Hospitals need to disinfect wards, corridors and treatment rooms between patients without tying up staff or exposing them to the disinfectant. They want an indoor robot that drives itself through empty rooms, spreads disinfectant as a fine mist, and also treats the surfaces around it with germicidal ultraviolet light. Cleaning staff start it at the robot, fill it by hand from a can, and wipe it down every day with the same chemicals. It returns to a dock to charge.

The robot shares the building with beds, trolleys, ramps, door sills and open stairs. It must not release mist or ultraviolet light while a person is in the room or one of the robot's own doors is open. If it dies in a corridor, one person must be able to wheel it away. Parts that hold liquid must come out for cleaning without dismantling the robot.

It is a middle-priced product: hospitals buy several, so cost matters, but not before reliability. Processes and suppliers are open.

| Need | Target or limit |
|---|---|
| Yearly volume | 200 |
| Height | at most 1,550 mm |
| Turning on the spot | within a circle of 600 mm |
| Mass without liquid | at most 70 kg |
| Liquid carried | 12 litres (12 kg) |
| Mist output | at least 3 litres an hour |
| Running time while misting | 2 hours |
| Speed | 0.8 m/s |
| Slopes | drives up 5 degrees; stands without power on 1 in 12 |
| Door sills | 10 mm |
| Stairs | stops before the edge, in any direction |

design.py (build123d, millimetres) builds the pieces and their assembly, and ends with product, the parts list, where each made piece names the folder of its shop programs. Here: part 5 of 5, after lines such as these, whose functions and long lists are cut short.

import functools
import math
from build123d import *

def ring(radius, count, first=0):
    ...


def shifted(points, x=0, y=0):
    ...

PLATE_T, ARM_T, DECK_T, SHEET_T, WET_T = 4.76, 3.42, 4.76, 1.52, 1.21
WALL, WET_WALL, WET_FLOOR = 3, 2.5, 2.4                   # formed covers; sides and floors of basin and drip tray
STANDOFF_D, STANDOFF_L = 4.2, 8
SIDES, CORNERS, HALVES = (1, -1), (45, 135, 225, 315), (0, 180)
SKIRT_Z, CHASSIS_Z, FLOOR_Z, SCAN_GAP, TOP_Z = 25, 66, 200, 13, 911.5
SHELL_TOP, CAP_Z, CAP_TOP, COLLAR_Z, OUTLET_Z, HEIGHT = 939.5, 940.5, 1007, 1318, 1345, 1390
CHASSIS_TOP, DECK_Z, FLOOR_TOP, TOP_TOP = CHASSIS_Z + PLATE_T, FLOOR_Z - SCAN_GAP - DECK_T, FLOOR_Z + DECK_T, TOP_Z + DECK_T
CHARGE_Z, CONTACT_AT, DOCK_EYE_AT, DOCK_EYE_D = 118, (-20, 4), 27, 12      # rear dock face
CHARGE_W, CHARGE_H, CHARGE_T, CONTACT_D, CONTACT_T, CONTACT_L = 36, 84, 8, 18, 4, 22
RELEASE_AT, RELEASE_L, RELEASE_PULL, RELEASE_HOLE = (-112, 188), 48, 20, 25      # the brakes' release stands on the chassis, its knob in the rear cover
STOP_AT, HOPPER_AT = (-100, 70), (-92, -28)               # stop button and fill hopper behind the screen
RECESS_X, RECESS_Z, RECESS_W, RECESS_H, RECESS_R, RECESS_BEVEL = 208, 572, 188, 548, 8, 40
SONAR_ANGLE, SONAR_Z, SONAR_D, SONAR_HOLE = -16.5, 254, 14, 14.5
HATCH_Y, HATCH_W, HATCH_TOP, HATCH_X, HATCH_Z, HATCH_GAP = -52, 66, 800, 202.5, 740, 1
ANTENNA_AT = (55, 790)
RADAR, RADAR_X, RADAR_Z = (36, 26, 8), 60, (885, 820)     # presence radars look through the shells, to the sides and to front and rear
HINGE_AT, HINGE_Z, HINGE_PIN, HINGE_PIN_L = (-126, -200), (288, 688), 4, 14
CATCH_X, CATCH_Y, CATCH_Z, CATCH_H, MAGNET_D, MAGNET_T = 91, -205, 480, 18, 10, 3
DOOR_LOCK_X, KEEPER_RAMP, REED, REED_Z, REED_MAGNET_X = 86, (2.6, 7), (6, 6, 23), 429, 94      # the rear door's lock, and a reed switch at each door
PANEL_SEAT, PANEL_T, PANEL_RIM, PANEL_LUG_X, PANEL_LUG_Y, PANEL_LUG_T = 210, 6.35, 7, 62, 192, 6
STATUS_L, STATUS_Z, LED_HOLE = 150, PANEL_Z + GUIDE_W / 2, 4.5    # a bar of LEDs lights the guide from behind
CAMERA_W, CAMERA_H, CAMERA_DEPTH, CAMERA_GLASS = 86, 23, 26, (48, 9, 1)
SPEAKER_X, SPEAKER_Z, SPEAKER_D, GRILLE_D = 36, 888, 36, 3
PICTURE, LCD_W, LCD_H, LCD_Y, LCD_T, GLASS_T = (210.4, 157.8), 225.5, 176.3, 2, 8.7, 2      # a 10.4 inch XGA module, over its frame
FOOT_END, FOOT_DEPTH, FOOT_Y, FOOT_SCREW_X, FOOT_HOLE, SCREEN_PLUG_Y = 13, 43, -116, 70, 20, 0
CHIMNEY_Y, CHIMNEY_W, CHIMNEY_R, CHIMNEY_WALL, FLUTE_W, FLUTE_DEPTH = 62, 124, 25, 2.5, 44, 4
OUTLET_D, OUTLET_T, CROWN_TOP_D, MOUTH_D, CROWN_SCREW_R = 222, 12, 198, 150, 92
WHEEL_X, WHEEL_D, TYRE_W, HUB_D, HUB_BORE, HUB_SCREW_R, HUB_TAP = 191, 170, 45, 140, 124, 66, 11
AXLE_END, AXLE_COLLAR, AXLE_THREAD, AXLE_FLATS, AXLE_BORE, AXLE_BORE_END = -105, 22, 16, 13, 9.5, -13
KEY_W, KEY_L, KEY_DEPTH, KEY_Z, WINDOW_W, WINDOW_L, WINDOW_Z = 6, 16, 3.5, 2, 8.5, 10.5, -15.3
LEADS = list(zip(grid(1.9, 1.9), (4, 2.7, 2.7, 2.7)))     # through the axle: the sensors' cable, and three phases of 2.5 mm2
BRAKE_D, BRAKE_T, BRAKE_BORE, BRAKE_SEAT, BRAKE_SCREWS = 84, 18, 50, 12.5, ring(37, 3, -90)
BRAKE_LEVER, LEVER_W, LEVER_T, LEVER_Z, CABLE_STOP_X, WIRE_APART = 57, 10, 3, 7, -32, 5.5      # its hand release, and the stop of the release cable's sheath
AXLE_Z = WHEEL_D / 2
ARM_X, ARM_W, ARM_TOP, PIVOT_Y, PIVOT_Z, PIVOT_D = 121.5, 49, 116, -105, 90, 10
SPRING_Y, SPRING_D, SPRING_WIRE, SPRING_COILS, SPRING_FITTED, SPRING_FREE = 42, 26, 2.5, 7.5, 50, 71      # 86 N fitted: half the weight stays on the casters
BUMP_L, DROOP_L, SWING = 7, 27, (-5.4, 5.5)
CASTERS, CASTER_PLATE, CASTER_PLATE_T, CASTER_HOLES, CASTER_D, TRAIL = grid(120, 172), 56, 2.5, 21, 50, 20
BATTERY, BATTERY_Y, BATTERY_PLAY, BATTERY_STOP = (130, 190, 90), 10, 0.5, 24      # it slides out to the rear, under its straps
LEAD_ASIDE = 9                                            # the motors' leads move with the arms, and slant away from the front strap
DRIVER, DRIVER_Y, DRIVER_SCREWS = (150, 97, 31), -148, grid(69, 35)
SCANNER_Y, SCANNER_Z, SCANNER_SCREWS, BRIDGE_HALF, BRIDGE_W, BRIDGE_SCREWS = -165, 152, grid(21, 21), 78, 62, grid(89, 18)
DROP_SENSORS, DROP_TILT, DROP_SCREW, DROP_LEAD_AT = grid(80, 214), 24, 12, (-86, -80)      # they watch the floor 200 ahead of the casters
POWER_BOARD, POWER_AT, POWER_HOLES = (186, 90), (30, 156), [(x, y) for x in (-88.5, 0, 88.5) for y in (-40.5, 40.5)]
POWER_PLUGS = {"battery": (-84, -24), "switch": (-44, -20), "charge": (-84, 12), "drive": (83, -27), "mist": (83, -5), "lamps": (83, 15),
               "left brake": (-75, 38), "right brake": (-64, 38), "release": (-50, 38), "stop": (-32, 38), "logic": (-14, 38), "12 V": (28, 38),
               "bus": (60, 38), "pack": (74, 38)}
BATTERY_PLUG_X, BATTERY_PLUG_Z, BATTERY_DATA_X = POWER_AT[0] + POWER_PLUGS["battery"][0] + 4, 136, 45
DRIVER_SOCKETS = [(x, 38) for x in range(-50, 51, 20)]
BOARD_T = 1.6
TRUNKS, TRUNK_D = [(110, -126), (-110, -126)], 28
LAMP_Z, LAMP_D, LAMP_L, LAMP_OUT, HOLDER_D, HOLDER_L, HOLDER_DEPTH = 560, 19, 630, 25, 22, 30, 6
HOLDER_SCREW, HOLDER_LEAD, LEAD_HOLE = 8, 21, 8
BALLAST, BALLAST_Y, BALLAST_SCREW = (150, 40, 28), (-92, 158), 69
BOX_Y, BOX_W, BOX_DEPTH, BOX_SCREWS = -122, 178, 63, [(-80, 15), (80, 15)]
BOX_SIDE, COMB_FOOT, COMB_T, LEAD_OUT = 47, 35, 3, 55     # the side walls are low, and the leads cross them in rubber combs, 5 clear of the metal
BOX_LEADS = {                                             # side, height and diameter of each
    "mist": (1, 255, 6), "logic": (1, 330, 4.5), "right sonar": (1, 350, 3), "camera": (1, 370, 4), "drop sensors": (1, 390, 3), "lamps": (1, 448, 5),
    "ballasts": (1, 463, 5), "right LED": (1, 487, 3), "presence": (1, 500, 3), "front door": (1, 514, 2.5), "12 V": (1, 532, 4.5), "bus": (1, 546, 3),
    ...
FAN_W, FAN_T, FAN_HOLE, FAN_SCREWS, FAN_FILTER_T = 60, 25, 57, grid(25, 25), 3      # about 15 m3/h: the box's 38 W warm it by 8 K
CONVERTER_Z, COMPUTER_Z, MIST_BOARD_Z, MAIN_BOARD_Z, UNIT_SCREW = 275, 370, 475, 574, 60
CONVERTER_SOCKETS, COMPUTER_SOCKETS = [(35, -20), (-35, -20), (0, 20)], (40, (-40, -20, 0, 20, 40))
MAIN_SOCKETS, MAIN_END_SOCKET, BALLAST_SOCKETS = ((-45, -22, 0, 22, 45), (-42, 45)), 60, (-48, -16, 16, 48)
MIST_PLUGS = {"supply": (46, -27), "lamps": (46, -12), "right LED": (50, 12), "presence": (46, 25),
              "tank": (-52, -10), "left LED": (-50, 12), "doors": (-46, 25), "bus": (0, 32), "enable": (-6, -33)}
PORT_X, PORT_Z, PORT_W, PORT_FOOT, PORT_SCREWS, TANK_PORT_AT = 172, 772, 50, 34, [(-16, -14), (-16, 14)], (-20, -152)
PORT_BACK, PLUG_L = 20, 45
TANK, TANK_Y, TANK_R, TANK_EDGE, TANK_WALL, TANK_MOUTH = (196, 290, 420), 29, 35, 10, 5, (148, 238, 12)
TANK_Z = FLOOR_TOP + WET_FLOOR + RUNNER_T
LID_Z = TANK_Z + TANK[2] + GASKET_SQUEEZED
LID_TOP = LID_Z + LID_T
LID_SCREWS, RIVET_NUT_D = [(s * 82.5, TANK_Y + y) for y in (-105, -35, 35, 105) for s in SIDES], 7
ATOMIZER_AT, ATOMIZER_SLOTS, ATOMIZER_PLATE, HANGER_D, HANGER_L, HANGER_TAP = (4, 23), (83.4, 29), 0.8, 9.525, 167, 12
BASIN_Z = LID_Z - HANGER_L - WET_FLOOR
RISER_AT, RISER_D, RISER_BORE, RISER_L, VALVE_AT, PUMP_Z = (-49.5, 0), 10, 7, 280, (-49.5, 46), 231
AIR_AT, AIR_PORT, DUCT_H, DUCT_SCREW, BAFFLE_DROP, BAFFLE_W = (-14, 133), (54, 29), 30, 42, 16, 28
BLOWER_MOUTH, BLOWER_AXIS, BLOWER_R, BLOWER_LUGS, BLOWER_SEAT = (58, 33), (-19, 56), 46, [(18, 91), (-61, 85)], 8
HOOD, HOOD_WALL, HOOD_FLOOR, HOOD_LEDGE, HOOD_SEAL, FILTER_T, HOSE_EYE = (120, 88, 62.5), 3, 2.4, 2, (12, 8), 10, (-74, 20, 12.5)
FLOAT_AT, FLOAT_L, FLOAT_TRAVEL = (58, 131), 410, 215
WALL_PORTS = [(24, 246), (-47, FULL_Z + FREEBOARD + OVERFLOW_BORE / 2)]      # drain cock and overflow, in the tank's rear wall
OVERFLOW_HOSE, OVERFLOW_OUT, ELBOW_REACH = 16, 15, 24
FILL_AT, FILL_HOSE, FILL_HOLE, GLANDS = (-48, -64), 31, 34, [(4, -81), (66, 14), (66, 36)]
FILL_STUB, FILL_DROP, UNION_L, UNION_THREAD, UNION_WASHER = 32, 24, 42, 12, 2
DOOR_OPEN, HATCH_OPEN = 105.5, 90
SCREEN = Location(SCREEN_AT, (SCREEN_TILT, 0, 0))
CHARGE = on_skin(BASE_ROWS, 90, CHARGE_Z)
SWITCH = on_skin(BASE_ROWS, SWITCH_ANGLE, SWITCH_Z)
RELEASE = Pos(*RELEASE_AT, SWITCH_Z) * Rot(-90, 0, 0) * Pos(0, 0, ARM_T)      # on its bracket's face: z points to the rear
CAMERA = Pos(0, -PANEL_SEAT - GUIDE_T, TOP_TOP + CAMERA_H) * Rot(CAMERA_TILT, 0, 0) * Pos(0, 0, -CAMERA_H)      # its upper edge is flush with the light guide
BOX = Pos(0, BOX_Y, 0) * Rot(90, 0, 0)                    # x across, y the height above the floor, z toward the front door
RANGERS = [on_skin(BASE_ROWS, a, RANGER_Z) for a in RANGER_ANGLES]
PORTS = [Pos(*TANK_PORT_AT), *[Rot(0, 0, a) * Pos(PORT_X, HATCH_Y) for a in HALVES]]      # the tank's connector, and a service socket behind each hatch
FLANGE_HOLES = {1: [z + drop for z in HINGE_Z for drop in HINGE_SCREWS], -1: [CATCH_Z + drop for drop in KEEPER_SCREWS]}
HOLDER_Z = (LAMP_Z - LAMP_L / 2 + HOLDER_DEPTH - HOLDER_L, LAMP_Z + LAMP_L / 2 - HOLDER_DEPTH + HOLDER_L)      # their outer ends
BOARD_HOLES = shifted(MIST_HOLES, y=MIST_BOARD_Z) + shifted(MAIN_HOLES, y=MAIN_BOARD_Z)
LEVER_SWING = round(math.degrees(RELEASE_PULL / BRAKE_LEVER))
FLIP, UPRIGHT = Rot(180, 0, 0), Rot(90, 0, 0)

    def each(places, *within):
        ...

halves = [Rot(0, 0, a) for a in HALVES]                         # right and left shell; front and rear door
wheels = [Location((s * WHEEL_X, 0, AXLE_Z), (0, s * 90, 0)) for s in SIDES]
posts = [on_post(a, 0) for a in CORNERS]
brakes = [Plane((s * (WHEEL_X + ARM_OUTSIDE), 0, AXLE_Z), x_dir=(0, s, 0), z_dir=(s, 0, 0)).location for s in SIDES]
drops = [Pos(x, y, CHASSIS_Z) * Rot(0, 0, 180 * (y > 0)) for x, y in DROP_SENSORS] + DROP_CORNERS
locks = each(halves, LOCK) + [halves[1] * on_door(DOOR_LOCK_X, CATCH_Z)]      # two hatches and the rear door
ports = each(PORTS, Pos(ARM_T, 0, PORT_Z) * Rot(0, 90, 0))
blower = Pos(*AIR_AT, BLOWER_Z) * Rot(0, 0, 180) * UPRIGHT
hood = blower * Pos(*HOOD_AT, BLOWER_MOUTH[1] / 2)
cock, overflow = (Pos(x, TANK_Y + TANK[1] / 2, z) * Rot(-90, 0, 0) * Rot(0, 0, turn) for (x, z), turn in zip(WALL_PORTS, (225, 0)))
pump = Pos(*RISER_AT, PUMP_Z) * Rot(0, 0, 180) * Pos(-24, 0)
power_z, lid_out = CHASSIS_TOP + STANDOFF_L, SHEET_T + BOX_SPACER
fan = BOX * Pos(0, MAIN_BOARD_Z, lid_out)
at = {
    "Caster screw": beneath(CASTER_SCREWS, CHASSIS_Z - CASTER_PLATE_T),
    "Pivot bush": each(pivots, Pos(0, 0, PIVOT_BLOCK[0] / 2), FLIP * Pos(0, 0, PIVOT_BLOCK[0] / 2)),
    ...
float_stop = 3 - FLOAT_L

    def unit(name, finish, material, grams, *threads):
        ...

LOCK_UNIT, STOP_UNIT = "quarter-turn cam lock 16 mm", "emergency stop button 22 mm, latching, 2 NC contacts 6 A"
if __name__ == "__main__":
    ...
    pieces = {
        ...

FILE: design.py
        "Stop button": unit(STOP_UNIT, "red plastic", "PA6", 12),
    }
    for name in ("Basin screw", "Hanger screw", "Duct screw", "Baffle nut", "Lid screw", "Lid washer", "Level nut", "Shell screw", "Cap screw", "Shelf screw",
                 "Outlet screw", "Crown screw", "Tie screw", "Hopper screw", "Hood screw", "Rear cover screw", "Atomizer screw", "Atomizer nut"):
        pieces[name].update(finish="stainless steel", material="stainless steel 316")      # A4 where it is wet or wiped

    # ------------------------------------------------------------ Bodies, joints and joins

    X, Y, Z = Vector(1, 0, 0), Vector(0, 1, 0), Vector(0, 0, 1)

    def one(k, *names):
        """The k-th copy of each piece."""
        return [f"{name}-{k}" for name in names]

    def group_of(k, count, name):
        """The k-th set of count copies."""
        return [f"{name}-{(k - 1) * count + i + 1}" for i in range(count)]

    def pairs(how, first, others):
        return [[other, first, how] for other in others]

    def axis_of(place):
        return Plane(place).z_dir

    bodies, joints, stops, couples, springs, drives = {"frame": ["Chassis-1"]}, [], [], [], [], []
    joins = [
        *pairs("glue", "Front base cover-1", group_of(1, len(RANGERS), "Range sensor") + group_of(1, 4, "Cover lug") + group_of(1, 2, "Cover tongue")),
        ["Dock receiver-1", "Charge block-1", "glue"], *[one(k, "Strap pad", "Battery strap") + ["glue"] for k in (1, 2)],
        # Cable bushes snap into their holes; they are drawn without their barbs
        *[one(k, "Lead bush", "Corner post") + ["press"] for k in range(1, 5)], ["Chassis bush-1", "Chassis-1", "press"],
        *[join for k, plate in enumerate(one(1, "Base deck", "Floor plate", "Shelf", "Top plate"), 1) for join in pairs("press", plate, group_of(k, 2, "Trunk bush"))],
        *pairs("crimp", "Tank-1", group_of(1, len(LID_SCREWS), "Rivet nut")),
        ["Tube socket-1", "Tank lid-1", "weld"], ["Outlet socket-1", "Outlet base-1", "weld"],      # hot-gas welds
        ["Service neck-1", "Tank-1", "weld"], *pairs("weld", "Drip tray-1", ["Tray pipe-1", *group_of(1, 2, "Tank runner")]),
        ["Riser-1", "Riser gland-1", "press"],                      # the gland's nut squeezes its rubber ring on the pipe
        ["Riser-1", "Pump-1", "glue"], ["Tube seal-1", "Tube socket-1", "press"], ["Tube seal-2", "Outlet socket-1", "press"],
        *pairs("press", "Mist tube-1", group_of(1, 2, "Tube seal")),
        *pairs("press", "Floor plate-1", group_of(1, 4, "Block dowel")),
        # Standoffs and nuts in sheet are clinched: the sheet flows into a groove that isn't drawn
        *pairs("press", "Board carrier-1", group_of(1, len(POWER_HOLES), "Carrier standoff")),
        *pairs("press", "Board box-1", group_of(1, len(BOARD_HOLES), "Board standoff") + group_of(1, len(at["Unit nut"]), "Unit nut")),
        *pairs("glue", "Sensor panel-1", ["Light guide-1", "Status light-1", *group_of(1, 2, "Panel lug")]),
        *pairs("glue", "Speaker panel-1", ["Light guide-2", "Status light-2", "Speaker-1", "Speaker-2", *group_of(2, 2, "Panel lug")]),
        ["Door filter-1", "Intake hood-1", "press"], ["Hood seal-1", "Intake hood-1", "glue"], ["Box seal-1", "Box lid-1", "glue"],
        *pairs("glue", "Board box-1", one(1, "Right cable comb", "Left cable comb")),
        ["Screen frame-1", "Screen housing-1", "glue"], ["Chimney seal-1", "Cap-1", "glue"], *pairs("glue", "Chimney collar-1", group_of(1, 4, "Flute end")),
        *pairs("glue", "Catch block-1", ["Frame magnet-1", "Door switch-1"]), ["Door switch-2", "Lock keeper-1", "glue"],
        ["Door magnet-1", "Catch lug-1", "glue"], ["Catch lug-1", "Front door-1", "glue"], ["Level window-1", "Rear door-1", "glue"],
    ]

    flange_nuts = iter(group_of(1, len(at["Flange nut"]), "Flange nut"))
    post_nuts = [[next(flange_nuts) for _ in FLANGE_HOLES[side]] for side in 2 * SIDES]
    for k, (x, y) in enumerate(CASTERS, 1):
        bodies[f"caster fork {k}"], bodies[f"caster wheel {k}"] = one(k, "Caster fork"), one(k, "Caster wheel")
        joints += [{"name": f"caster swivel {k}", "type": "hinge", "on": "frame", "moves": f"caster fork {k}", "at": [x, y, CHASSIS_Z - 9], "axis": Z},
                   {"name": f"caster roll {k}", "type": "hinge", "on": f"caster fork {k}", "moves": f"caster wheel {k}", "at": [x, y + TRAIL, CASTER_D / 2], "axis": X}]
        joins += pairs("press", f"Corner post-{k}", group_of(k, 4, "Post nut") + post_nuts[k - 1])

    for k, (s, side, end) in enumerate(zip(SIDES, ("right", "left"), ("front", "rear")), 1):
        arm, door, half = f"{side.title()} arm-1", f"{end.title()} door-1", halves[k - 1]
        shell, other_shell = f"Side shell-{k}", f"Side shell-{3 - k}"
        bodies[f"{side} arm"] = [arm, *one(k, "Pivot pin", "Pivot clip", "Axle", "Axle nut", "Stator key", "Wheel stator", "Encoder head",
                                           "Hub bearing inner ring", "Cover bearing inner ring", "Seal sleeve", "Arm spacer", "Lead seal", "Lead potting",
                                           "Wave washer", "Brake body"), *group_of(k, 3, "Brake screw")]
        bodies[f"{side} wheel"] = one(k, "Hub", "Wheel rotor", "Tyre", "Hub cover", "Encoder ring", "Axle seal", "Hub bearing outer ring",
                                      "Cover bearing outer ring", "Brake disc") + group_of(k, 6, "Hub screw")
        bodies[f"{end} door"] = [door, *one(k, "Switch magnet", "Door pull"), *group_of(k, 2, "Hinge arm")]
        bodies[f"{side} brake lever"] = one(k, "Brake lever")
        bodies[f"{side} hatch"] = one(k, "Hatch", "Lock body", "Lock nut")
        bodies[f"{side} lock"] = one(k, "Lock plug", "Lock cam", "Cam screw")
        joints += [
            {"name": f"{side} suspension", "type": "hinge", "on": "frame", "moves": f"{side} arm", "at": [s * ARM_X, PIVOT_Y, PIVOT_Z], "axis": X, "range": SWING},
            {"name": f"{side} wheel", "type": "hinge", "on": f"{side} arm", "moves": f"{side} wheel", "at": [s * WHEEL_X, 0, AXLE_Z], "axis": X},
            {"name": f"{side} brake lever", "type": "hinge", "on": f"{side} arm", "moves": f"{side} brake lever", "at": brakes[k - 1].position, "axis": s * X,
             "range": [0, LEVER_SWING]},
            {"name": f"{end} door", "type": "hinge", "on": "frame", "moves": f"{end} door", "at": (half * Pos(*HINGE_AT, CATCH_Z)).position, "axis": -Z,
             "range": [0, DOOR_OPEN], "lifts_off": True, **({"after": {"rear lock": 90}} if end == "rear" else {})},
            {"name": f"{side} hatch", "type": "hinge", "on": "frame", "moves": f"{side} hatch", "at": [s * HATCH_X, s * HATCH_Y, HATCH_Z], "axis": s * Y,
             "range": [0, HATCH_OPEN], "after": {f"{side} lock": 90}, "holds_by": "hand"},
            {"name": f"{side} lock", "type": "hinge", "on": f"{side} hatch", "moves": f"{side} lock", "at": locks[k - 1].position, "axis": s * X,
             "range": [0, 90], "holds_by": one(k, "Lock plug", "Lock body")}]
        stops += [{"joint": f"{side} suspension", "at": SWING[0], "between": [arm, f"Droop buffer-{k}"]},
                  {"joint": f"{side} suspension", "at": SWING[1], "between": [arm, f"Bump buffer-{k}"]},
                  {"joint": f"{end} door", "at": 0, "between": one(1, "Catch lug", "Catch block") if end == "front" else [door, "Lock keeper-1"]},
                  {"joint": f"{end} door", "at": DOOR_OPEN, "between": [f"Hinge arm-{2 * k}", other_shell]},
                  {"joint": f"{side} hatch", "at": 0, "between": one(k, "Hatch", "Hatch frame")},
                  {"joint": f"{side} hatch", "at": HATCH_OPEN, "between": one(k, "Hatch", "Hatch frame")}]
        couples.append({"follows": f"{side} brake lever", "drive": "brake release", "ratio": LEVER_SWING / RELEASE_PULL, "cable": True})
        springs.append({"copy": f"Suspension spring-{k}", "from": [f"{side} arm", [s * ARM_X, SPRING_Y, ARM_TOP]],
                        "to": ["frame", [s * ARM_X, SPRING_Y, ARM_TOP + SPRING_FITTED]]})
        drives.append({"joint": f"{side} wheel", "by": one(k, "Wheel stator", "Wheel rotor"), "rated": 5, "peak": 13, "speed": 540, "brake": True})
        joins += [
            *pairs("press", f"Pivot block-{k}", group_of(k, 2, "Pivot bush")), *pairs("press", f"Spring rod-{k}", one(k, "Bump buffer", "Droop buffer")),
            *pairs("press", f"Axle-{k}", one(k, "Stator key", "Wheel stator", "Lead seal")),
            one(k, "Hub bearing outer ring", "Hub") + ["press"], *pairs("glue", f"Hub-{k}", one(k, "Tyre", "Wheel rotor")),
            *pairs("press", f"Hub cover-{k}", one(k, "Axle seal", "Cover bearing outer ring")), one(k, "Encoder ring", "Hub cover") + ["glue"],
            one(k, "Encoder head", "Wheel stator") + ["glue"], one(k, "Lead potting", "Axle") + ["glue"],
            *pairs("glue", shell, group_of(k, 4, "Shell block") + group_of(k, 2, "Presence radar")
                   + one(k, "Seam strip", "Light strip", "LED bar", "Antenna", "Side sonar", "Hatch frame")),
            *pairs("glue", door, group_of(k, 2, "Hinge arm") + one(k, "Switch magnet", "Door pull")),
            *pairs("glue", f"Hatch frame-{k}", group_of(k, 2, "Hatch pin")), *[one(i, "Hinge pin", "Hinge bracket") + ["press"] for i in (2 * k - 1, 2 * k)]]

    bodies["front door"] += one(1, "Catch lug", "Door magnet")
    bodies["rear door"] += ["Level window-1", *one(3, "Lock body", "Lock nut")]
    bodies.update({"rear lock": one(3, "Lock plug", "Lock cam", "Cam screw"), "impeller": ["Impeller-1"], "float": ["Level float-1"], "stop button": ["Stop button-1"],
                   "release button": ["Release button-1"], "fan rotor": ["Fan rotor-1"]})
    joints += [
        {"name": "rear lock", "type": "hinge", "on": "rear door", "moves": "rear lock", "at": locks[2].position, "axis": axis_of(locks[2]),
         "range": [0, 90], "holds_by": one(3, "Lock plug", "Lock body")},
        {"name": "blower", "type": "hinge", "on": "frame", "moves": "impeller", "at": (blower * Pos(*BLOWER_AXIS)).position, "axis": Y},
        {"name": "level", "type": "slide", "on": "frame", "moves": "float", "at": [*FLOAT_AT, LID_Z + float_stop], "axis": Z, "range": [0, FLOAT_TRAVEL], "holds_by": "load"},
        {"name": "stop", "type": "slide", "on": "frame", "moves": "stop button", "at": [*STOP_AT, CAP_TOP], "axis": -Z, "range": [0, 5],
         "holds_by": ["Stop button-1", "Stop switch-1"]},
        {"name": "brake release", "type": "slide", "on": "frame", "moves": "release button", "at": RELEASE.position, "axis": Y, "range": [0, RELEASE_PULL],
         "holds_by": ["Release button-1", "Release body-1"]},
        {"name": "box fan", "type": "hinge", "on": "frame", "moves": "fan rotor", "at": (fan * Pos(0, 0, -FAN_T / 2)).position, "axis": Y}]
    drives.append({"joint": "blower", "by": ["Blower-1", "Impeller-1"], "rated": 0.02, "peak": 0.04, "speed": 21000, "brake": False})
    drives.append({"joint": "box fan", "by": ["Box fan-1", "Fan rotor-1"], "rated": 0.002, "peak": 0.004, "speed": 27000, "brake": False})

    # ------------------------------------------------------------ Order of assembly

    def first(*names):
        return [{"put": list(names)}]

    def put(way, travel, *names):
        """One step for each; a tuple goes in together."""
        return [{"put": list(name) if isinstance(name, tuple) else [name], "from": way, "travel": travel} for name in names]

    def along(travel, name, only=None, sign=1):
        """Copies of a piece, each along its own axis; those of one direction share a step."""
        steps = {}
        for k, place in enumerate(at[name], 1):
            if only is None or f"{name}-{k}" in only:
                steps.setdefault(tuple(round(sign * v, 4) + 0.0 for v in axis_of(place)), []).append(f"{name}-{k}")
        return [{"put": names, "from": way, "travel": travel} for way, names in steps.items()]

    def aside(name, *steps):
        return [{"group": name, "steps": [step for some in steps for step in some]}]

    def lock_steps(k):
        return put(axis_of(locks[k - 1]), 22, tuple(one(k, "Lock body", "Lock plug"))), *[along(16, name, one(k, name)) for name in ("Lock nut", "Lock cam", "Cam screw")]

    # The nuts of axles and spring rods, and the screws of hubs, brakes, pivots, casters, spacers and posts, go on with threadlocker.
    # Each bearing is pressed into its housing by its outer ring. The hub is let down over the stator on three guide studs in its screws' holes.
    # The base is built and wired on a stand, open above and below.
    order = first("Chassis-1")
    for k, (s, side) in enumerate(zip(SIDES, ("right", "left")), 1):
        out = s * X
        order += aside(f"{side} hub", first(f"Hub-{k}"), put(-out, 50, tuple(one(k, "Hub bearing inner ring", "Hub bearing outer ring")), f"Wheel rotor-{k}"),
                       put(out, 55, f"Tyre-{k}"))
        order += aside(f"{side} hub cover", first(f"Hub cover-{k}"), put(out, 18, tuple(one(k, "Cover bearing inner ring", "Cover bearing outer ring")), f"Encoder ring-{k}"),
                       put(-out, 10, f"Axle seal-{k}"))
        order += aside(f"{side} motor", first(f"Axle-{k}"), put(s * Z, 10, f"Stator key-{k}"), put(out, 45, f"Wheel stator-{k}"),
                       [{"put": [f"Lead potting-{k}"], "in_place": "poured"}], put(-out, 10, f"Encoder head-{k}"),
                       put(-out, 90, f"@{side} hub cover", f"Seal sleeve-{k}"), put(out, 55, f"Wave washer-{k}", f"@{side} hub"),
                       along(18, "Hub screw", group_of(k, 6, "Hub screw")), put(-out, 15, f"Lead seal-{k}"))
        order += aside(f"{side} suspension", first(f"{side.title()} arm-1"), put(out, 10, tuple(one(k, "Brake body", "Brake disc", "Brake lever"))),
                       along(24, "Brake screw", group_of(k, 3, "Brake screw")), put(-Z, 50, f"Arm spacer-{k}"), put(out, 85, f"@{side} motor"),
                       along(15, "Axle nut", one(k, "Axle nut")))
        order += aside(f"{side} pivot", first(f"Pivot block-{k}"), along(12, "Pivot bush", group_of(k, 2, "Pivot bush")))
        order += aside(f"{side} rod", first(f"Spring rod-{k}"), put(-Z, 120, f"Spring cap-{k}", f"Bump buffer-{k}"))
        order += put(Z, 20, f"@{side} pivot", f"Droop buffer-{k}") + put(Z, 110, f"@{side} suspension") + along(58, "Pivot pin", one(k, "Pivot pin"))
        order += put(s * Z if s > 0 else -Y, 15, f"Pivot clip-{k}") + put(Z, 20, f"Suspension spring-{k}") + put(Z, 120, f"@{side} rod")
    order += along(20, "Pivot screw") + along(15, "Rod nut")
    for k in range(1, 5):
        order += put(-Z, 30, tuple(one(k, "Caster plate", "Caster fork", "Caster wheel")))
    order += along(12, "Caster screw") + put(-Z, 15, tuple(group_of(1, 4, "Drop sensor"))) + along(10, "Drop sensor screw", group_of(1, 8, "Drop sensor screw")) + put(Z, 10, "Chassis bush-1")

    for k in (1, 2):
        order += aside(f"strap {k}", first(f"Battery strap-{k}"), put(-Z, 95, f"Strap pad-{k}"))
    order += put(Z, 110, "Battery tray-1", "@strap 1", "@strap 2") + along(12, "Strap screw")
    order += put(Z, 60, "Wheel driver-1") + along(10, "Driver screw")
    order += aside("scanner", first("Scanner bridge-1"), put(Z, 10, "Laser scanner-1"), along(10, "Scanner screw"))
    order += put(Z, 60, "@scanner") + along(10, "Bridge screw")
    order += aside("power board", first("Board carrier-1"), along(10, "Carrier standoff", sign=-1), put(Z, 30, "Power board-1"), along(10, "Power board screw"))
    order += put(Y, 320, "Battery-1") + [{"put": ["@power board"], "path": [2 * Z, 130 * Y]}] + along(10, "Carrier screw")
    order += put(Z, 20, "Release bracket-1") + along(6, "Release washer") + along(12, "Release screw") + put(Y, 55, ("Release body-1", "Release button-1"))
    order += along(50, "Switch nut", one(2, "Switch nut")) + along(20, "Deck spacer") + along(20, "Spacer screw")
    order += aside("front base cover", first("Front base cover-1"), along(10, "Range sensor", sign=-1), put(-Z, 45, tuple(group_of(1, 4, "Cover lug"))),
                   put(-X, 10, "Cover tongue-1"), put(X, 10, "Cover tongue-2"))
    order += put(-Y, 350, "@front base cover") + along(44, "Cover screw")
    # The corner drop sensors stand in the way of the cover's lugs, and follow from below
    order += put(-Z, 15, tuple(group_of(2, 4, "Drop sensor"))) + along(10, "Drop sensor screw", group_of(2, 8, "Drop sensor screw"))
    order += put(Z, 30, "Base deck-1")
    order += along(10, "Trunk bush", group_of(1, 2, "Trunk bush")) + along(10, "Gap spacer")

    for k, post in enumerate(posts, 1):
        order += aside(f"post {k}", first(f"Corner post-{k}"), along(6, "Post nut", group_of(k, 4, "Post nut")), along(6, "Flange nut", post_nuts[k - 1]),
                       put(axis_of(post), 45, f"Lamp cup-{k}"), along(12, "Cup screw", one(k, "Cup screw")))
    order += aside("drip tray", first("Drip tray-1"), put(-Z, 10, "Tray pipe-1"), put(Z, 20, tuple(group_of(1, 2, "Tank runner"))))
    order += aside("cabinet frame", first("Floor plate-1"), along(10, "Trunk bush", group_of(2, 2, "Trunk bush")), along(10, "Block dowel"),
                   put(Z, 160, "@drip tray"), along(20, "Runner screw"), put(Z, 20, *[f"@post {k}" for k in range(1, 5)]), along(12, "Foot screw"))
    order += put(Z, 160, "@cabinet frame") + along(35, "Floor screw") + put(Z, 280, "Shelf-1") + along(10, "Shelf screw")
    order += along(10, "Trunk bush", group_of(3, 2, "Trunk bush")) + along(6, "Lead bush")
    order += put(Z, 20, tuple(group_of(1, len(PORTS), "Port bracket")), tuple(group_of(1, 2, "Tank tie"))) + along(10, "Port screw") + along(12, "Tie screw")
    order += put(X, 30, "Tank socket-1", "Service socket-1") + put(-X, 30, "Service socket-2") + along(25, "Port nut")

    order += aside("board box", first("Board box-1"), along(10, "Board standoff", sign=-1), along(6, "Unit nut"),
                   put(-X, 10, "Right cable comb-1"), put(X, 10, "Left cable comb-1"),
                   put(-Y, 30, *one(1, "Step-up converter", "Navigation computer", "Mist board", "Main board")), along(10, "Board screw"), along(12, "Unit screw"),
                   along(10, "Box spacer"))
    order += aside("box lid", first("Box lid-1"), put(Y, 10, "Box seal-1", ("Box fan-1", "Fan rotor-1")), put(-Y, 10, "Fan filter-1"),
                   along(40, "Fan screw"), along(10, "Fan nut"))
    order += put(-Y, 110, "@board box") + along(10, "Box screw")

    for k in range(1, 5):
        order += aside(f"hinge {k}", first(f"Hinge bracket-{k}"), along(6, "Hinge pin", one(k, "Hinge pin")))
        order += put(axis_of(at["Hinge screw"][2 * k - 1]), 20, f"@hinge {k}")
    order += aside("catch", first("Catch block-1"), along(6, "Frame magnet"), along(10, "Door switch", one(1, "Door switch")))
    order += aside("keeper", first("Lock keeper-1"), along(10, "Door switch", one(2, "Door switch")))
    order += put(-Y, 30, "@catch") + put(Y, 30, "@keeper") + along(12, "Hinge screw") + along(14, "Keeper screw")
    order += [{"put": ["@box lid"], "path": [-5 * Y, -11 * X, -60 * Y]}] + along(10, "Box lid screw")
    for k, post in enumerate(posts, 1):
        order += aside(f"lamp {k}", first(f"UV lamp-{k}"), put(Z, 10, f"Lamp socket-{k}"))
        order += [{"put": [f"@lamp {k}"], "path": [(HOLDER_DEPTH + 0.5) * Z, 45 * axis_of(post)]}]
    order += along(12, "Socket screw")

    # The tank is built and leak-tested on the bench, and slides in by the rear door. It comes out again, with that door open on its pins, once the mist tube
    # is pushed up, the fill hose's lower union is undone, the plug is drawn and the two thumb screws are backed out.
    order += aside("basin", first("Basin-1"), put(-Z, 15, "Riser gland-1", "Drain valve-1"), along(10, "Basin nut"), put(Z, 70, "Atomizer-1"),
                   along(70, "Atomizer screw"), along(12, "Atomizer nut"), along(70, "Basin hanger"), along(16, "Basin screw"),
                   put(-Z, 110, "Riser-1"), put(-Z, 20, "Pump-1"))
    order += aside("lid", first("Tank lid-1"), put(Z, 12, "Tube socket-1"), put(-Z, 35, "Fill elbow-1"), put(Z, 25, "Fill nut-1", "Tube seal-1"),
                   along(12, "Lid gland"), put(-Z, 30, ("Level stem-1", "Level float-1")), put(Z, 15, "Level nut-1", "Air duct-1"), along(30, "Duct screw"),
                   along(12, "Sealing washer"), put(-Z, 12, "Baffle-1"), along(12, "Baffle nut"), put(-Z, 20, "@basin"), along(25, "Hanger screw"),
                   put(Z, 20, ("Blower-1", "Impeller-1")), along(15, "Blower screw"))
    order += aside("tank", first("Tank-1"), put(Y, 20, "Service neck-1", "Service cap-1"), along(22, "Rivet nut"), put(Y, 35, "Drain cock-1", "Overflow elbow-1"),
                   [{"put": [f"Wall nut-{k}"], "path": [-70 * Y, 420 * Z]} for k in (1, 2)], put(Z, 10, "Lid gasket-1"), along(10, "Lid washer"),
                   put(Z, 440, "@lid"), along(30, "Lid screw"),
                   put(Y, 10, "Intake hood-1"), along(12, "Hood screw"), put(Y, 15, "Door filter-1", "Hood seal-1"))
    order += put(Y, 350, "@tank") + along(30, "Thumb screw") + along(15, "Hose union", one(1, "Hose union"))
    order += put(X, 15, "Tank plug-1")

    order += aside("sensor panel", first("Sensor panel-1"), put(-Y, 10, "Light guide-1"), put(Y, 10, "Status light-1", tuple(group_of(1, 2, "Panel lug"))))
    order += aside("speaker panel", first("Speaker panel-1"), put(Y, 10, "Light guide-2"), put(-Y, 10, "Status light-2", tuple(group_of(2, 2, "Panel lug"))),
                   along(10, "Speaker"))
    order += aside("camera", first("Camera mount-1"), put(axis_of(CAMERA), 10, ("Depth camera-1", "Camera glass-1")), along(12, "Camera screw"))
    order += aside("top plate", first("Top plate-1"), along(10, "Trunk bush", group_of(4, 2, "Trunk bush")), put(Z, 10, "Chimney-1"), along(22, "Chimney screw"),
                   put(Z, 10, "@camera"), along(12, "Mount screw"), put(-Y, 35, "@sensor panel"), put(Y, 35, "@speaker panel"), along(14, "Panel screw"),
                   put(Z, 10, ("Lamp ballast-1", "Lamp ballast-2")), along(10, "Ballast screw"))
    order += put(Z, 80, "@top plate") + along(12, "Head screw")

    order += aside("catch lug", first("Catch lug-1"), along(6, "Door magnet"))
    for k, (s, end, fittings) in enumerate(zip(SIDES, ("front", "rear"), ([put(Y, 20, "@catch lug")], [put(-Y, 10, "Level window-1"), *lock_steps(3)])), 1):
        order += aside(f"{end} door", first(f"{end.title()} door-1"), put(s * Y, 20, tuple(group_of(k, 2, "Hinge arm")), *one(k, "Door pull", "Switch magnet")), *fittings)
    order += [{"put": ["@rear door"], "path": [20 * Z, 60 * Y]}]

    for k, (s, side) in enumerate(zip(SIDES, ("right", "left")), 1):
        out = s * X
        order += aside(f"{side} hatch", first(f"Hatch frame-{k}"), put(out, 70, f"Hatch-{k}"), along(20, "Hatch pin", group_of(k, 2, "Hatch pin")), *lock_steps(k))
        blocks = group_of(k, 4, "Shell block")
        order += aside(f"{side} shell", first(f"Side shell-{k}"), put(s * Y, 20, tuple(blocks[::2]), f"Seam strip-{k}"), put(-s * Y, 20, tuple(blocks[1::2])),
                       put(-out, 20, *one(k, "Light strip", "LED bar", "Antenna"), f"@{side} hatch"), along(24, "Side sonar", one(k, "Side sonar")),
                       along(10, "Presence radar", group_of(k, 2, "Presence radar")))
        order += put(out, 240, f"@{side} shell")
    order += along(12, "Shell screw") + along(22, "Block screw")
    order += [{"put": ["@front door"], "turn": {"at": [*HINGE_AT, CATCH_Z], "axis": -Z, "angle": 90}, "path": [12 * Z, 30 * X, -60 * Y]}]

    order += aside("cap", first("Cap-1"), put(Z, 20, "Screen housing-1"), along(20, "Housing screw"), put(axis_of(SCREEN), 15, ("Screen frame-1", "Touch screen-1")),
                   put(Z, 45, ("Stop switch-1", "Stop button-1")), put(-Z, 40, "Stop nut-1", "Chimney seal-1"),
                   put(Z, 45, "Hopper gasket-1", "Fill hopper-1"), along(16, "Hopper screw"), along(15, "Hose union", one(2, "Hose union")), put(Z, 20, "Hopper cap-1"))
    order += aside("collar", first("Chimney collar-1"), put(-Z, 10, tuple(group_of(1, 4, "Flute end"))))
    order += put(Z, 390, "@cap") + along(12, "Cap screw") + put(Z, 680, "Mist tube-1") + put(Z, 30, "@collar")
    order += aside("outlet", first("Outlet base-1"), put(-Z, 12, "Outlet socket-1"), put(-Z, 20, "Tube seal-2"))
    order += put(Z, 75, "@outlet") + along(55, "Outlet screw") + put(Z, 10, "Outlet crown-1") + put(-Z, 24, *group_of(1, 4, "Crown screw"))

    # The rear base cover comes last, and comes off again from outside, with the robot standing.
    order += aside("rear base cover", first("Rear base cover-1"), put(axis_of(CHARGE), 10, "Charge block-1"),
                   along(26, "Charge contact"), put(axis_of(CHARGE), 26, "Dock receiver-1"),
                   *[along(18, name) for name in ("Contact back nut", "Ring lug", "Contact nut")],
                   put(axis_of(SWITCH), 28, "Master switch-1"), along(26, "Switch nut", one(1, "Switch nut")))
    order += put(Y, 140, "@rear base cover") + along(12, "Rear cover screw")

    # ------------------------------------------------------------ Cables and hoses
    # 24 V, 30 A, 4 mm2: battery (30 Ah), main fuse and master switch, on the power board. The dock charges it at 29.4 V, 7 A, through a fuse and an ideal diode.
    # The pack reports its gauge and thermistor on RS485, and the power board's controller the dock's voltage.
    # The stop button has two contacts, each in the coil of one of two relays in series. The controller tries each relay at every start, precharges
    # through a thermistor before it closes the second, and closes them again only after a reset on the screen. Behind the relays, each with its fuse:
    #   24 V, 20 A, 2.5 mm2: wheel driver; through each hollow axle go three phases of 2.5 mm2 and one cable for Hall sensors and encoder.
    #   24 V, 10 A: step-up converter; 36 V, 4.5 A from there to the atomizer, by the tank's plug.
    #   24 V, 7.5 A: mist board; it switches the ballasts of the four lamps, the LED lights, the converter and, by the tank's plug, pump, drain valve and blower,
    #       and reads the level sensor; each small load has a resettable fuse. Lamps and mist run in turn, with the robot at a standstill, and only through
    #       the interlock relay, whose coil is in series with both door switches and the contacts of the four presence radars.
    # Ahead of the relays, on a fuse of 5 A, so that the computers run on:
    #   24 V, 1.5 A: navigation computer; CAN to the wheel driver, and 5 V, 2 A with data to scanner, camera, range and drop sensors, sonars and dock receiver.
    #   12 V, 2 A, from the power board's converter: main board; it serves screen, speakers, antennas, service sockets, the box's fan and the RS485 of both boards.
    # On each board, plugs of different voltage or duty are of different kinds. Each lead to a base cover has a loop that lets the cover come off by 140.

    def cable(d, *corners, finish="black rubber", body="frame", rides=0):
        """Straight runs between corners, bent to 3.2 d. The first corners (rides) move with body."""
        corners = [Vector(corner) for corner in corners]
        ways = [(b - a).normalized() for a, b in zip(corners, corners[1:])]
        through = [[body, corners[0], ways[0]]]
        for k, (corner, before, after) in enumerate(zip(corners[1:], ways, ways[1:]), 1):
            run = 3.2 * d * math.tan(math.radians(before.get_angle(after) / 2))
            on = body if k < rides else "frame"
            through += [[on, corner - run * before, before], [on, corner + run * after, after]]
        return {"d": d, "finish": finish, "through": through + [["frame", corners[-1], ways[-1]]]}

    def bowden(k, *way):
        """A sheath from a brake's cable stop to the release, by way of (point, direction) pairs, and in it the wire from the brake's lever to the knob.
        Both are lined with PTFE and lie free over the battery, the left one in a loop, so that an arm's swing doesn't pull on them."""
        side, pull, end = ("right", "left")[k], -SIDES[k] * Y, spot(RELEASE, SIDES[k] * WIRE_APART / 2, 0, -RELEASE_L)
        eye, stop = (spot(brakes[k], x, BRAKE_LEVER, LEVER_Z + LEVER_T / 2) for x in (-LEVER_W / 2, CABLE_STOP_X))
        sheath = [[f"{side} arm", stop, pull], *[["frame", Vector(point), direction] for point, direction in way], ["frame", end, Y]]
        return ({"d": 5, "finish": "black rubber", "through": sheath},
                {"d": 1.5, "finish": "steel", "through": [[f"{side} brake lever", eye, pull], *sheath, ["release button", end + 6 * Y, Y]]})

    def twin(d, apart, *corners):
        """A red and a black single, side by side."""
        return [cable(d, *[Vector(corner) + s * Vector(apart) / 2 for corner in corners], finish=finish) for s, finish in zip(SIDES, ("red rubber", "black rubber"))]

    def spot(place, x=0, y=0, z=0):
        return (place * Pos(x, y, z)).position

    def trunk(side, slot, z):
        """One of the eight places in the right or left trunk."""
        x, y = (ring(7.5, 7) + [(0, 0)])[slot]
        return side * (TRUNKS[0][0] + x), TRUNKS[0][1] + y, z

    def power_plug(name, z):
        """From a plug of the power board up to that height."""
        x, y = shifted([POWER_PLUGS[name]], *POWER_AT)[0]
        return (x, y, power_z + BOARD_T), (x, y, z)

    def box_plug(x, z, out):
        """From a socket in the board box out to where the leads lie."""
        return spot(BOX, x, z, out), spot(BOX, x, z, LEAD_OUT)

    def box_lead(name, plug, slot, *corners, finish="grey rubber"):
        """From a plug in the board box through its hole in a comb, into that slot of the trunk if it has one, and on."""
        side, z, d = BOX_LEADS[name]
        hole = spot(BOX, side * (BOX_W / 2 - SHEET_T - COMB_T / 2), z, LEAD_OUT)
        outside = hole + (hole - plug[1]) * (22 / abs(hole.X - plug[1].X))
        return cable(d, *plug, outside, *([] if slot is None else [trunk(side, slot, outside.Z)]), *corners, finish=finish)

    def converter(k):
        return box_plug(CONVERTER_SOCKETS[k][0], CONVERTER_Z + CONVERTER_SOCKETS[k][1], SHEET_T + 34)

    def computer(side, k):
        return box_plug(side * COMPUTER_SOCKETS[0], COMPUTER_Z + COMPUTER_SOCKETS[1][k], SHEET_T + 36)

    def mist_plug(name):
        return box_plug(MIST_PLUGS[name][0], MIST_BOARD_Z + MIST_PLUGS[name][1], STANDOFF_L + BOARD_T)

    def main_plug(row, k):
        return box_plug(MAIN_SOCKETS[0][k], MAIN_BOARD_Z + MAIN_SOCKETS[1][row], STANDOFF_L + BOARD_T + 12)

    def main_end_plug(side):
        return box_plug(side * MAIN_END_SOCKET, MAIN_BOARD_Z, STANDOFF_L + BOARD_T + 12)

    def driver_plug(k, z, beside=0):
        x, y = shifted(DRIVER_SOCKETS, beside, DRIVER_Y)[k]
        return (x, y, z), (x, y, CHASSIS_TOP + DRIVER[2] + 4)

    def ballast_plug(which, k, z):
        return (BALLAST_SOCKETS[k], BALLAST_Y[which], z), (BALLAST_SOCKETS[k], BALLAST_Y[which], TOP_TOP + BALLAST[2] + 4)

    def feed(name, x, z, side, slot):
        """From the power board along the battery to the foot of a trunk."""
        return *power_plug(name, z), (x, 100, z), (x, -85, z), trunk(side, slot, z)

    def motor_lead(k, lead):
        """From the stator through the axle's window and bore, up beside the battery and forward to the driver."""
        s, wheel, ((x, y), d) = SIDES[k], wheels[k], LEADS[lead]
        window, turn, z = WINDOW_Z + 0.3 - x * 0.9, spot(wheel, x, y, AXLE_END - 15.2 - s * x), 126 + y
        socket = (4, 1)[k] if lead == 0 else (5, 0)[k]
        return cable(d, spot(wheel, 15, y, window), spot(wheel, x, y, window), spot(wheel, x, y, -80), turn, (turn.X, y, z), (turn.X + s * LEAD_ASIDE, socket_y + 22, z),
                     *driver_plug(socket, z + 3 * (lead == 0), 4 * (lead - 2) * (lead > 0)), finish=SIGNAL if lead == 0 else "black rubber",
                     body=("right arm", "left arm")[k], rides=4)

    def tank_lead(k):
        """Out of the tank's plug."""
        x, y = ring(5, 5)[k]
        return spot(ports[0], x, y, PLUG_L), spot(ports[0], x, y, PLUG_L + 20 + 4 * k)

    def past_basin(place, z):
        """From a gland in the lid down beside the basin."""
        return (*place, LID_Z - 25), (78, place[1], LID_Z - 65), (78, place[1], z)

    def behind(place, depth, x=0, lead=14):
        """Into the back of a sensor."""
        return spot(place, x, 0, depth + lead), spot(place, x, 0, depth)

    RED, SIGNAL, HOSE = "red rubber", "grey rubber", "white plastic"
    both = list(zip(SIDES, ("right", "left")))
    socket_y, disc_lead_z = DRIVER_Y + DRIVER_SOCKETS[0][1], BASIN_Z + WET_FLOOR + 14
    radars, reeds, drop_backs = at["Presence radar"], at["Door switch"], each(drops, Pos(0, 8, -7) * Rot(-90, 0, 0))
    cables = [
        # In the base
        *twin(4.8, (7.2, 0, 0), *power_plug("battery", BATTERY_PLUG_Z), (BATTERY_PLUG_X, BATTERY_Y + BATTERY[1] / 2 + 6, BATTERY_PLUG_Z)),
        cable(3, *power_plug("pack", 128), (BATTERY_DATA_X, 135, BATTERY_PLUG_Z), (BATTERY_DATA_X, BATTERY_Y + BATTERY[1] / 2 + 6, BATTERY_PLUG_Z), finish=SIGNAL),
        *twin(4.8, (7.2, 4, 0), *power_plug("switch", 170), (135, 125, 170), (125, 160, 140), spot(SWITCH, z=-60), spot(SWITCH, z=-24)),
        *[cable(3, Vector(start) + s * 2.5 * X, Vector(turn) + s * 2.5 * X, (-135, 118, turn[2]), (-130, 152, turn[2] - 4), (-30, 180, turn[2] - 4),
                spot(lug, 42, 0, 14), spot(lug, 32, 0, 2.5), spot(lug, 20, 0, 2.5), finish=finish)
          for s, lug, finish in zip(SIDES, at["Ring lug"], ("black rubber", RED)) for start, turn in [power_plug("charge", 116 - 4 * s)]],
        cable(4, *power_plug("release", 168), (-70, 150, 168), spot(RELEASE, 0, 0, -34) + 33 * Z, spot(RELEASE, 0, -11, -34), finish="yellow rubber"),
        *bowden(0, ((88, -98, 176), -X), ((-45, -80, 176), -X), ((-98, -25, 176), Y), ((-99, 30, 173), Y)),
        *bowden(1, ((-80, 112, 161), X.rotate(Axis.Y, -15)), ((30, 5, 176), -Y), ((-35, -65, 176), -X), ((-98, 35, 143), Y.rotate(Axis.X, -15))),
        *twin(3.6, (5, 0, 0), *power_plug("drive", 138), (POWER_AT[0] + POWER_PLUGS["drive"][0] - 22, 90, 138), (90, -80, 138), *driver_plug(3, 138)),
        *[motor_lead(k, lead) for k in range(2) for lead in range(len(LEADS))],
        *[cable(3, spot(brake, 0, BRAKE_D / 2, 3), spot(brake, 0, BRAKE_D / 2 + z - 127, 3), (s * 148, 70, z), (s * 110, 150, z), (plug[0][0], 160, z), *plug[::-1],
                body=f"{side} arm", rides=1)
          for s, side, brake in zip(SIDES, ("right", "left"), brakes) for z in [163] for plug in [power_plug(f"{side} brake", z)]],
        box_lead("drop sensors", computer(1, 3), 5, trunk(1, 5, 170), (60, -94, 170), (*DROP_LEAD_AT, 170), (*DROP_LEAD_AT, 55), *behind(drop_backs[4], 0, -3)),
        *[cable(3, *behind(drop_backs[a], 0, 3)[::-1], *by, *behind(drop_backs[b], 0, -3), finish=SIGNAL)      # in a chain, round the casters
          for a, b, by in ((4, 0, ((-128, -132, 54), (-83, -140, 56))), (0, 2, ()), (2, 6, ((83, -140, 56), (128, -132, 54))),
                           (6, 7, ((83, -80, 55), (83, 80, 55))), (7, 3, ((130, 118, 54), (83, 130, 56))), (3, 1, ()),
                           (1, 5, ((-93, 170, 56), (-93, 122, 54))))],
        # Between the base and the board box
        box_lead("mist", converter(0), 0, *feed("mist", 88, 147, 1, 0)[::-1], finish=RED),
        box_lead("lamps", mist_plug("supply"), 2, *feed("lamps", 88, 155, 1, 2)[::-1], finish=RED),
        box_lead("logic", computer(1, 0), 1, *feed("logic", 79, 150, 1, 1)[::-1], finish=RED),
        box_lead("12 V", main_plug(0, 4), 3, *feed("12 V", 79, 158, 1, 3)[::-1], finish="orange rubber"),
        box_lead("bus", main_plug(0, 2), 4, *feed("bus", 96, 164, 1, 4)[::-1]),
        cable(4, *feed("stop", -80, 155, -1, 7), trunk(-1, 7, 940), (-135, HOPPER_AT[1], 940), (*STOP_AT, 940), (*STOP_AT, CAP_TOP - 38), finish="yellow rubber"),
        box_lead("driver", computer(-1, 0), 0, trunk(-1, 0, 140), *driver_plug(2, 140)),
        box_lead("scanner", computer(-1, 1), 1, trunk(-1, 1, 165), (0, -120, 165), (0, SCANNER_Y + 28, 165)),
        box_lead("range sensors", computer(-1, 2), 2, trunk(-1, 2, 125), (-108, -165, 125), (-108, -165, 172), (-135, -165, 172), (-135, -150, 100), (-158, -135, 100),
                 spot(RANGERS[0], -3, -10, -32), spot(RANGERS[0], -3, 0, -WALL - 10)),
        *[cable(3, spot(a, 3, 0, -WALL - 10), spot(a, 3, 0, -26), spot(b, -3, 0, -26), spot(b, -3, 0, -WALL - 10), finish=SIGNAL) for a, b in zip(RANGERS, RANGERS[1:])],
        box_lead("dock", computer(-1, 3), 3, trunk(-1, 3, 148), (-88, -85, 148), (-88, 130, 148), (60, 130, 152), (60, 160, 152), spot(CHARGE, 0, DOCK_EYE_AT, -50),
                 spot(CHARGE, 0, DOCK_EYE_AT, CHARGE_T - 22)),
        *[box_lead(f"{side} sonar", computer(s, k), 6, trunk(s, 6, SONAR_Z - 14), (s * 158, -90, SONAR_Z), spot(sonar, z=-42), spot(sonar, z=-20))
          for (s, side), k, sonar in zip(both, (1, 4), at["Side sonar"])],
        # In the board box
        cable(5, *computer(1, 4), spot(BOX, 72, 440, 61), spot(BOX, 72, 498, 61), *main_plug(0, 3)[::-1], finish=SIGNAL),
        cable(3, *mist_plug("bus"), *main_plug(0, 1)[::-1], finish=SIGNAL),
        cable(3, *mist_plug("enable"), *converter(2)[::-1], finish=SIGNAL),
        cable(2.5, *main_end_plug(-1), spot(fan, -FAN_W / 2, 0, LEAD_OUT - lid_out)),
        # To the tank's socket, and from its plug
        *[box_lead(name, plug, slot, trunk(-1, slot, PORT_Z + x), *behind(ports[0] * FLIP, PORT_BACK, -x, 30), finish="black rubber")
          for name, plug, slot, x in (("atomizer", converter(1), 5, -4), ("tank", mist_plug("tank"), 0, 4))],
        cable(5, *tank_lead(0), (48, -105, 750), (*GLANDS[0], 730), (*GLANDS[0], disc_lead_z), (ATOMIZER_AT[0], ATOMIZER_AT[1] - 87.5, disc_lead_z)),
        cable(4, *tank_lead(1), (*GLANDS[1], 730), *past_basin(GLANDS[1], 350), spot(pump, z=80), spot(pump, z=44)),
        cable(4, *tank_lead(2), (*GLANDS[2], 745), *past_basin(GLANDS[2], BASIN_Z - 14), *[(VALVE_AT[0] + x, VALVE_AT[1], BASIN_Z - 14) for x in (60, 39)]),
        cable(3.5, *tank_lead(3), (80, 60, 760), spot(blower, BLOWER_AXIS[0] - BLOWER_R - 26, BLOWER_AXIS[1]), spot(blower, BLOWER_AXIS[0] - BLOWER_R, BLOWER_AXIS[1])),
        cable(3, *tank_lead(4), (60, 20, 760), (60, 95, 700), (*FLOAT_AT, 690), (*FLOAT_AT, LID_TOP + 9), finish=SIGNAL),
        # The interlock: door switches, and the radars in a chain
        box_lead("front door", mist_plug("doors"), None, spot(reeds[0], 0, -65, 17), *behind(reeds[0], REED[1], 0, 11), finish="yellow rubber"),
        box_lead("rear door", mist_plug("doors"), None, (-125, -110, 500), (-118, 140, REED_Z), *behind(reeds[1], REED[1]), finish="yellow rubber"),
        box_lead("presence", mist_plug("presence"), 2, trunk(1, 2, RADAR_Z[1]), *behind(radars[0], RADAR[2], -6), finish="yellow rubber"),
        *[cable(3, *behind(a, RADAR[2], 6)[::-1], by, *behind(b, RADAR[2], -6), finish="yellow rubber")
          for a, b, by in zip(radars, radars[1:], ((130, -90, 850), (95, 140, 850), (-130, 90, 850)))],
        # Lights and lamps
        *[box_lead(name, mist_plug(name), None, (s * 126, -125, z), (s * 175, -85, z), (s * 178, 0, z), (s * (RECESS_X - WALL - 4), 0, z), finish="black rubber")
          for name in ("right LED", "left LED") for s, z, _ in [BOX_LEADS[name]]],
        *[cable(3, *[spot(half, *corner) for corner in ((RECESS_X - WALL - 4, 5, 728), (175, 5, 728), (175, 5, STATUS_Z), (70, -100, STATUS_Z),
                                                        (70, WALL + 4 - PANEL_SEAT, STATUS_Z))]) for half in halves],      # each status light runs on from a LED bar
        box_lead("ballasts", mist_plug("lamps"), 1, trunk(1, 1, 972), *ballast_plug(0, 2, 972), finish=RED),
        cable(5, *ballast_plug(0, 1, 980)[::-1], (76, -10, 980), (76, 135, 980), *ballast_plug(1, 2, 980), finish=RED),
        *[cable(4, spot(post, 0, z, SHEET_T), spot(post, 0, z, -18), (x, y, z), (x, y, 964), *ballast_plug(which, k, 964), finish="white rubber")
          for post, which, k, x, y in zip(posts, (1, 1, 0, 0), (3, 0, 0, 3), (140, -140, -140, 140), (76, 76, -60, -60)) for z in [HOLDER_Z[1] - HOLDER_LEAD]],
        # Camera, screen, service socket, antennas and speakers
        box_lead("camera", computer(1, 2), 0, trunk(1, 0, 944), *behind(CAMERA * Pos(20, 0, CAMERA_H / 2) * Rot(-90, 0, 0), CAMERA_DEPTH, 0, 20)),
        box_lead("screen", main_plug(1, 1), 3, trunk(-1, 3, 953), (0, FOOT_Y, 953), (0, FOOT_Y, CAP_TOP), spot(SCREEN, 0, SCREEN_PLUG_Y, -GLASS_T - LCD_T)),
        *[box_lead(f"{side} service", plug, slot, trunk(s, slot, PORT_Z), *behind(port * FLIP, PORT_BACK, 0, 22))
          for (s, side), plug, slot, port in zip(both, (main_end_plug(1), main_plug(0, 0)), (3, 2), ports[1:])],
        *[box_lead(f"{side} antenna", main_plug(1, k), 4, trunk(s, 4, 810), *[(s * x, s * ANTENNA_AT[0], 810) for x in (175, RECESS_X - WALL - 1)], finish="black rubber")
          for (s, side), k in zip(both, (4, 0))],
        *[box_lead(f"{side} speaker", main_plug(1, k), 6, trunk(s, 6, SPEAKER_Z), (s * 118, HOPPER_AT[1], SPEAKER_Z), (s * 80, 150, SPEAKER_Z), *behind(speaker, 15, 0, 17),
                   finish="black rubber") for (s, side), k, speaker in zip(both, (3, 2), at["Speaker"][::-1])],
        # Hoses. A dip tube empties the tank to its floor; the drain hose is taken from its eye and led out of the rear door to a can.
        cable(FILL_HOSE, *[spot(union, z=z) for union, way in zip(at["Hose union"], SIDES) for z in (UNION_L - UNION_THREAD - 20, UNION_L + 10)[::way]], finish=HOSE),
        cable(12, spot(cock, z=-30), spot(cock, z=-48), (WALL_PORTS[0][0] - 30, TANK_Y + 35, TANK_Z + TANK_WALL + 6.5), finish=HOSE),
        cable(12, spot(cock, 0, 24, 16), (turn := spot(cock, 0, 79, 16)), (turn.X, turn.Y, LID_TOP),
              *[spot(hood, HOSE_EYE[0], HOSE_EYE[1] + dz, HOSE_EYE[2]) for dz in (-30, 20)], finish=HOSE),
        cable(OVERFLOW_HOSE, *[spot(overflow, 0, drop, OVERFLOW_OUT) for drop in (ELBOW_REACH - 10, WALL_PORTS[1][1] - TANK_Z - 3)], finish=HOSE),
    ]

    product = {
        "name": "Hospital disinfection mist robot",
        "yearly": 200,
        "pieces": pieces,
        "bodies": bodies,
        "joins": joins,
        "joints": joints,
        "stops": stops,
        "couples": couples,
        "springs": springs,
        "drives": drives,
        "rolls": {"along": -Y, "wheels": [["right wheel", "Tyre-1"], ["left wheel", "Tyre-2"], *[[f"caster roll {k}", f"Caster wheel-{k}"] for k in range(1, 5)]]},
        "tools": [{"on": "Tank-1", "at": [0, TANK_Y, TANK_Z + 80], "payload_kg": 12}],
        "carries": [{"on": ["Tank-1"], "newtons": 120}],
        "cables": cables,
        "order": order,
        "show": [
            {"move": {"roll": 450}, "seconds": 1.5},
            {"light": True, "move": {"blower": 3600, "box fan": 3600}, "seconds": 1.5},
            {"light": False, "move": {"roll": 0}, "seconds": 1.2},
            {"move": {"right lock": 90}, "seconds": 0.3},
            {"move": {"front door": 100, "right hatch": 90, "level": FLOAT_TRAVEL}, "seconds": 1},
            {"move": {"front door": 0, "right hatch": 0}, "seconds": 0.8},
            {"move": {"right lock": 0}, "seconds": 0.3}],
        "spec": {
            "size": [466, 474, HEIGHT], "grams": 59500,
            "volts": 24, "watts": 240, "run_hours": 2,            # while misting
            "flows": [{"of": "air", "bar": 0.002, "in": [*AIR_AT, LID_TOP + 10], "out": [0, CHIMNEY_Y, OUTLET_Z + OUTLET_T], "bore": 25}]},
    }
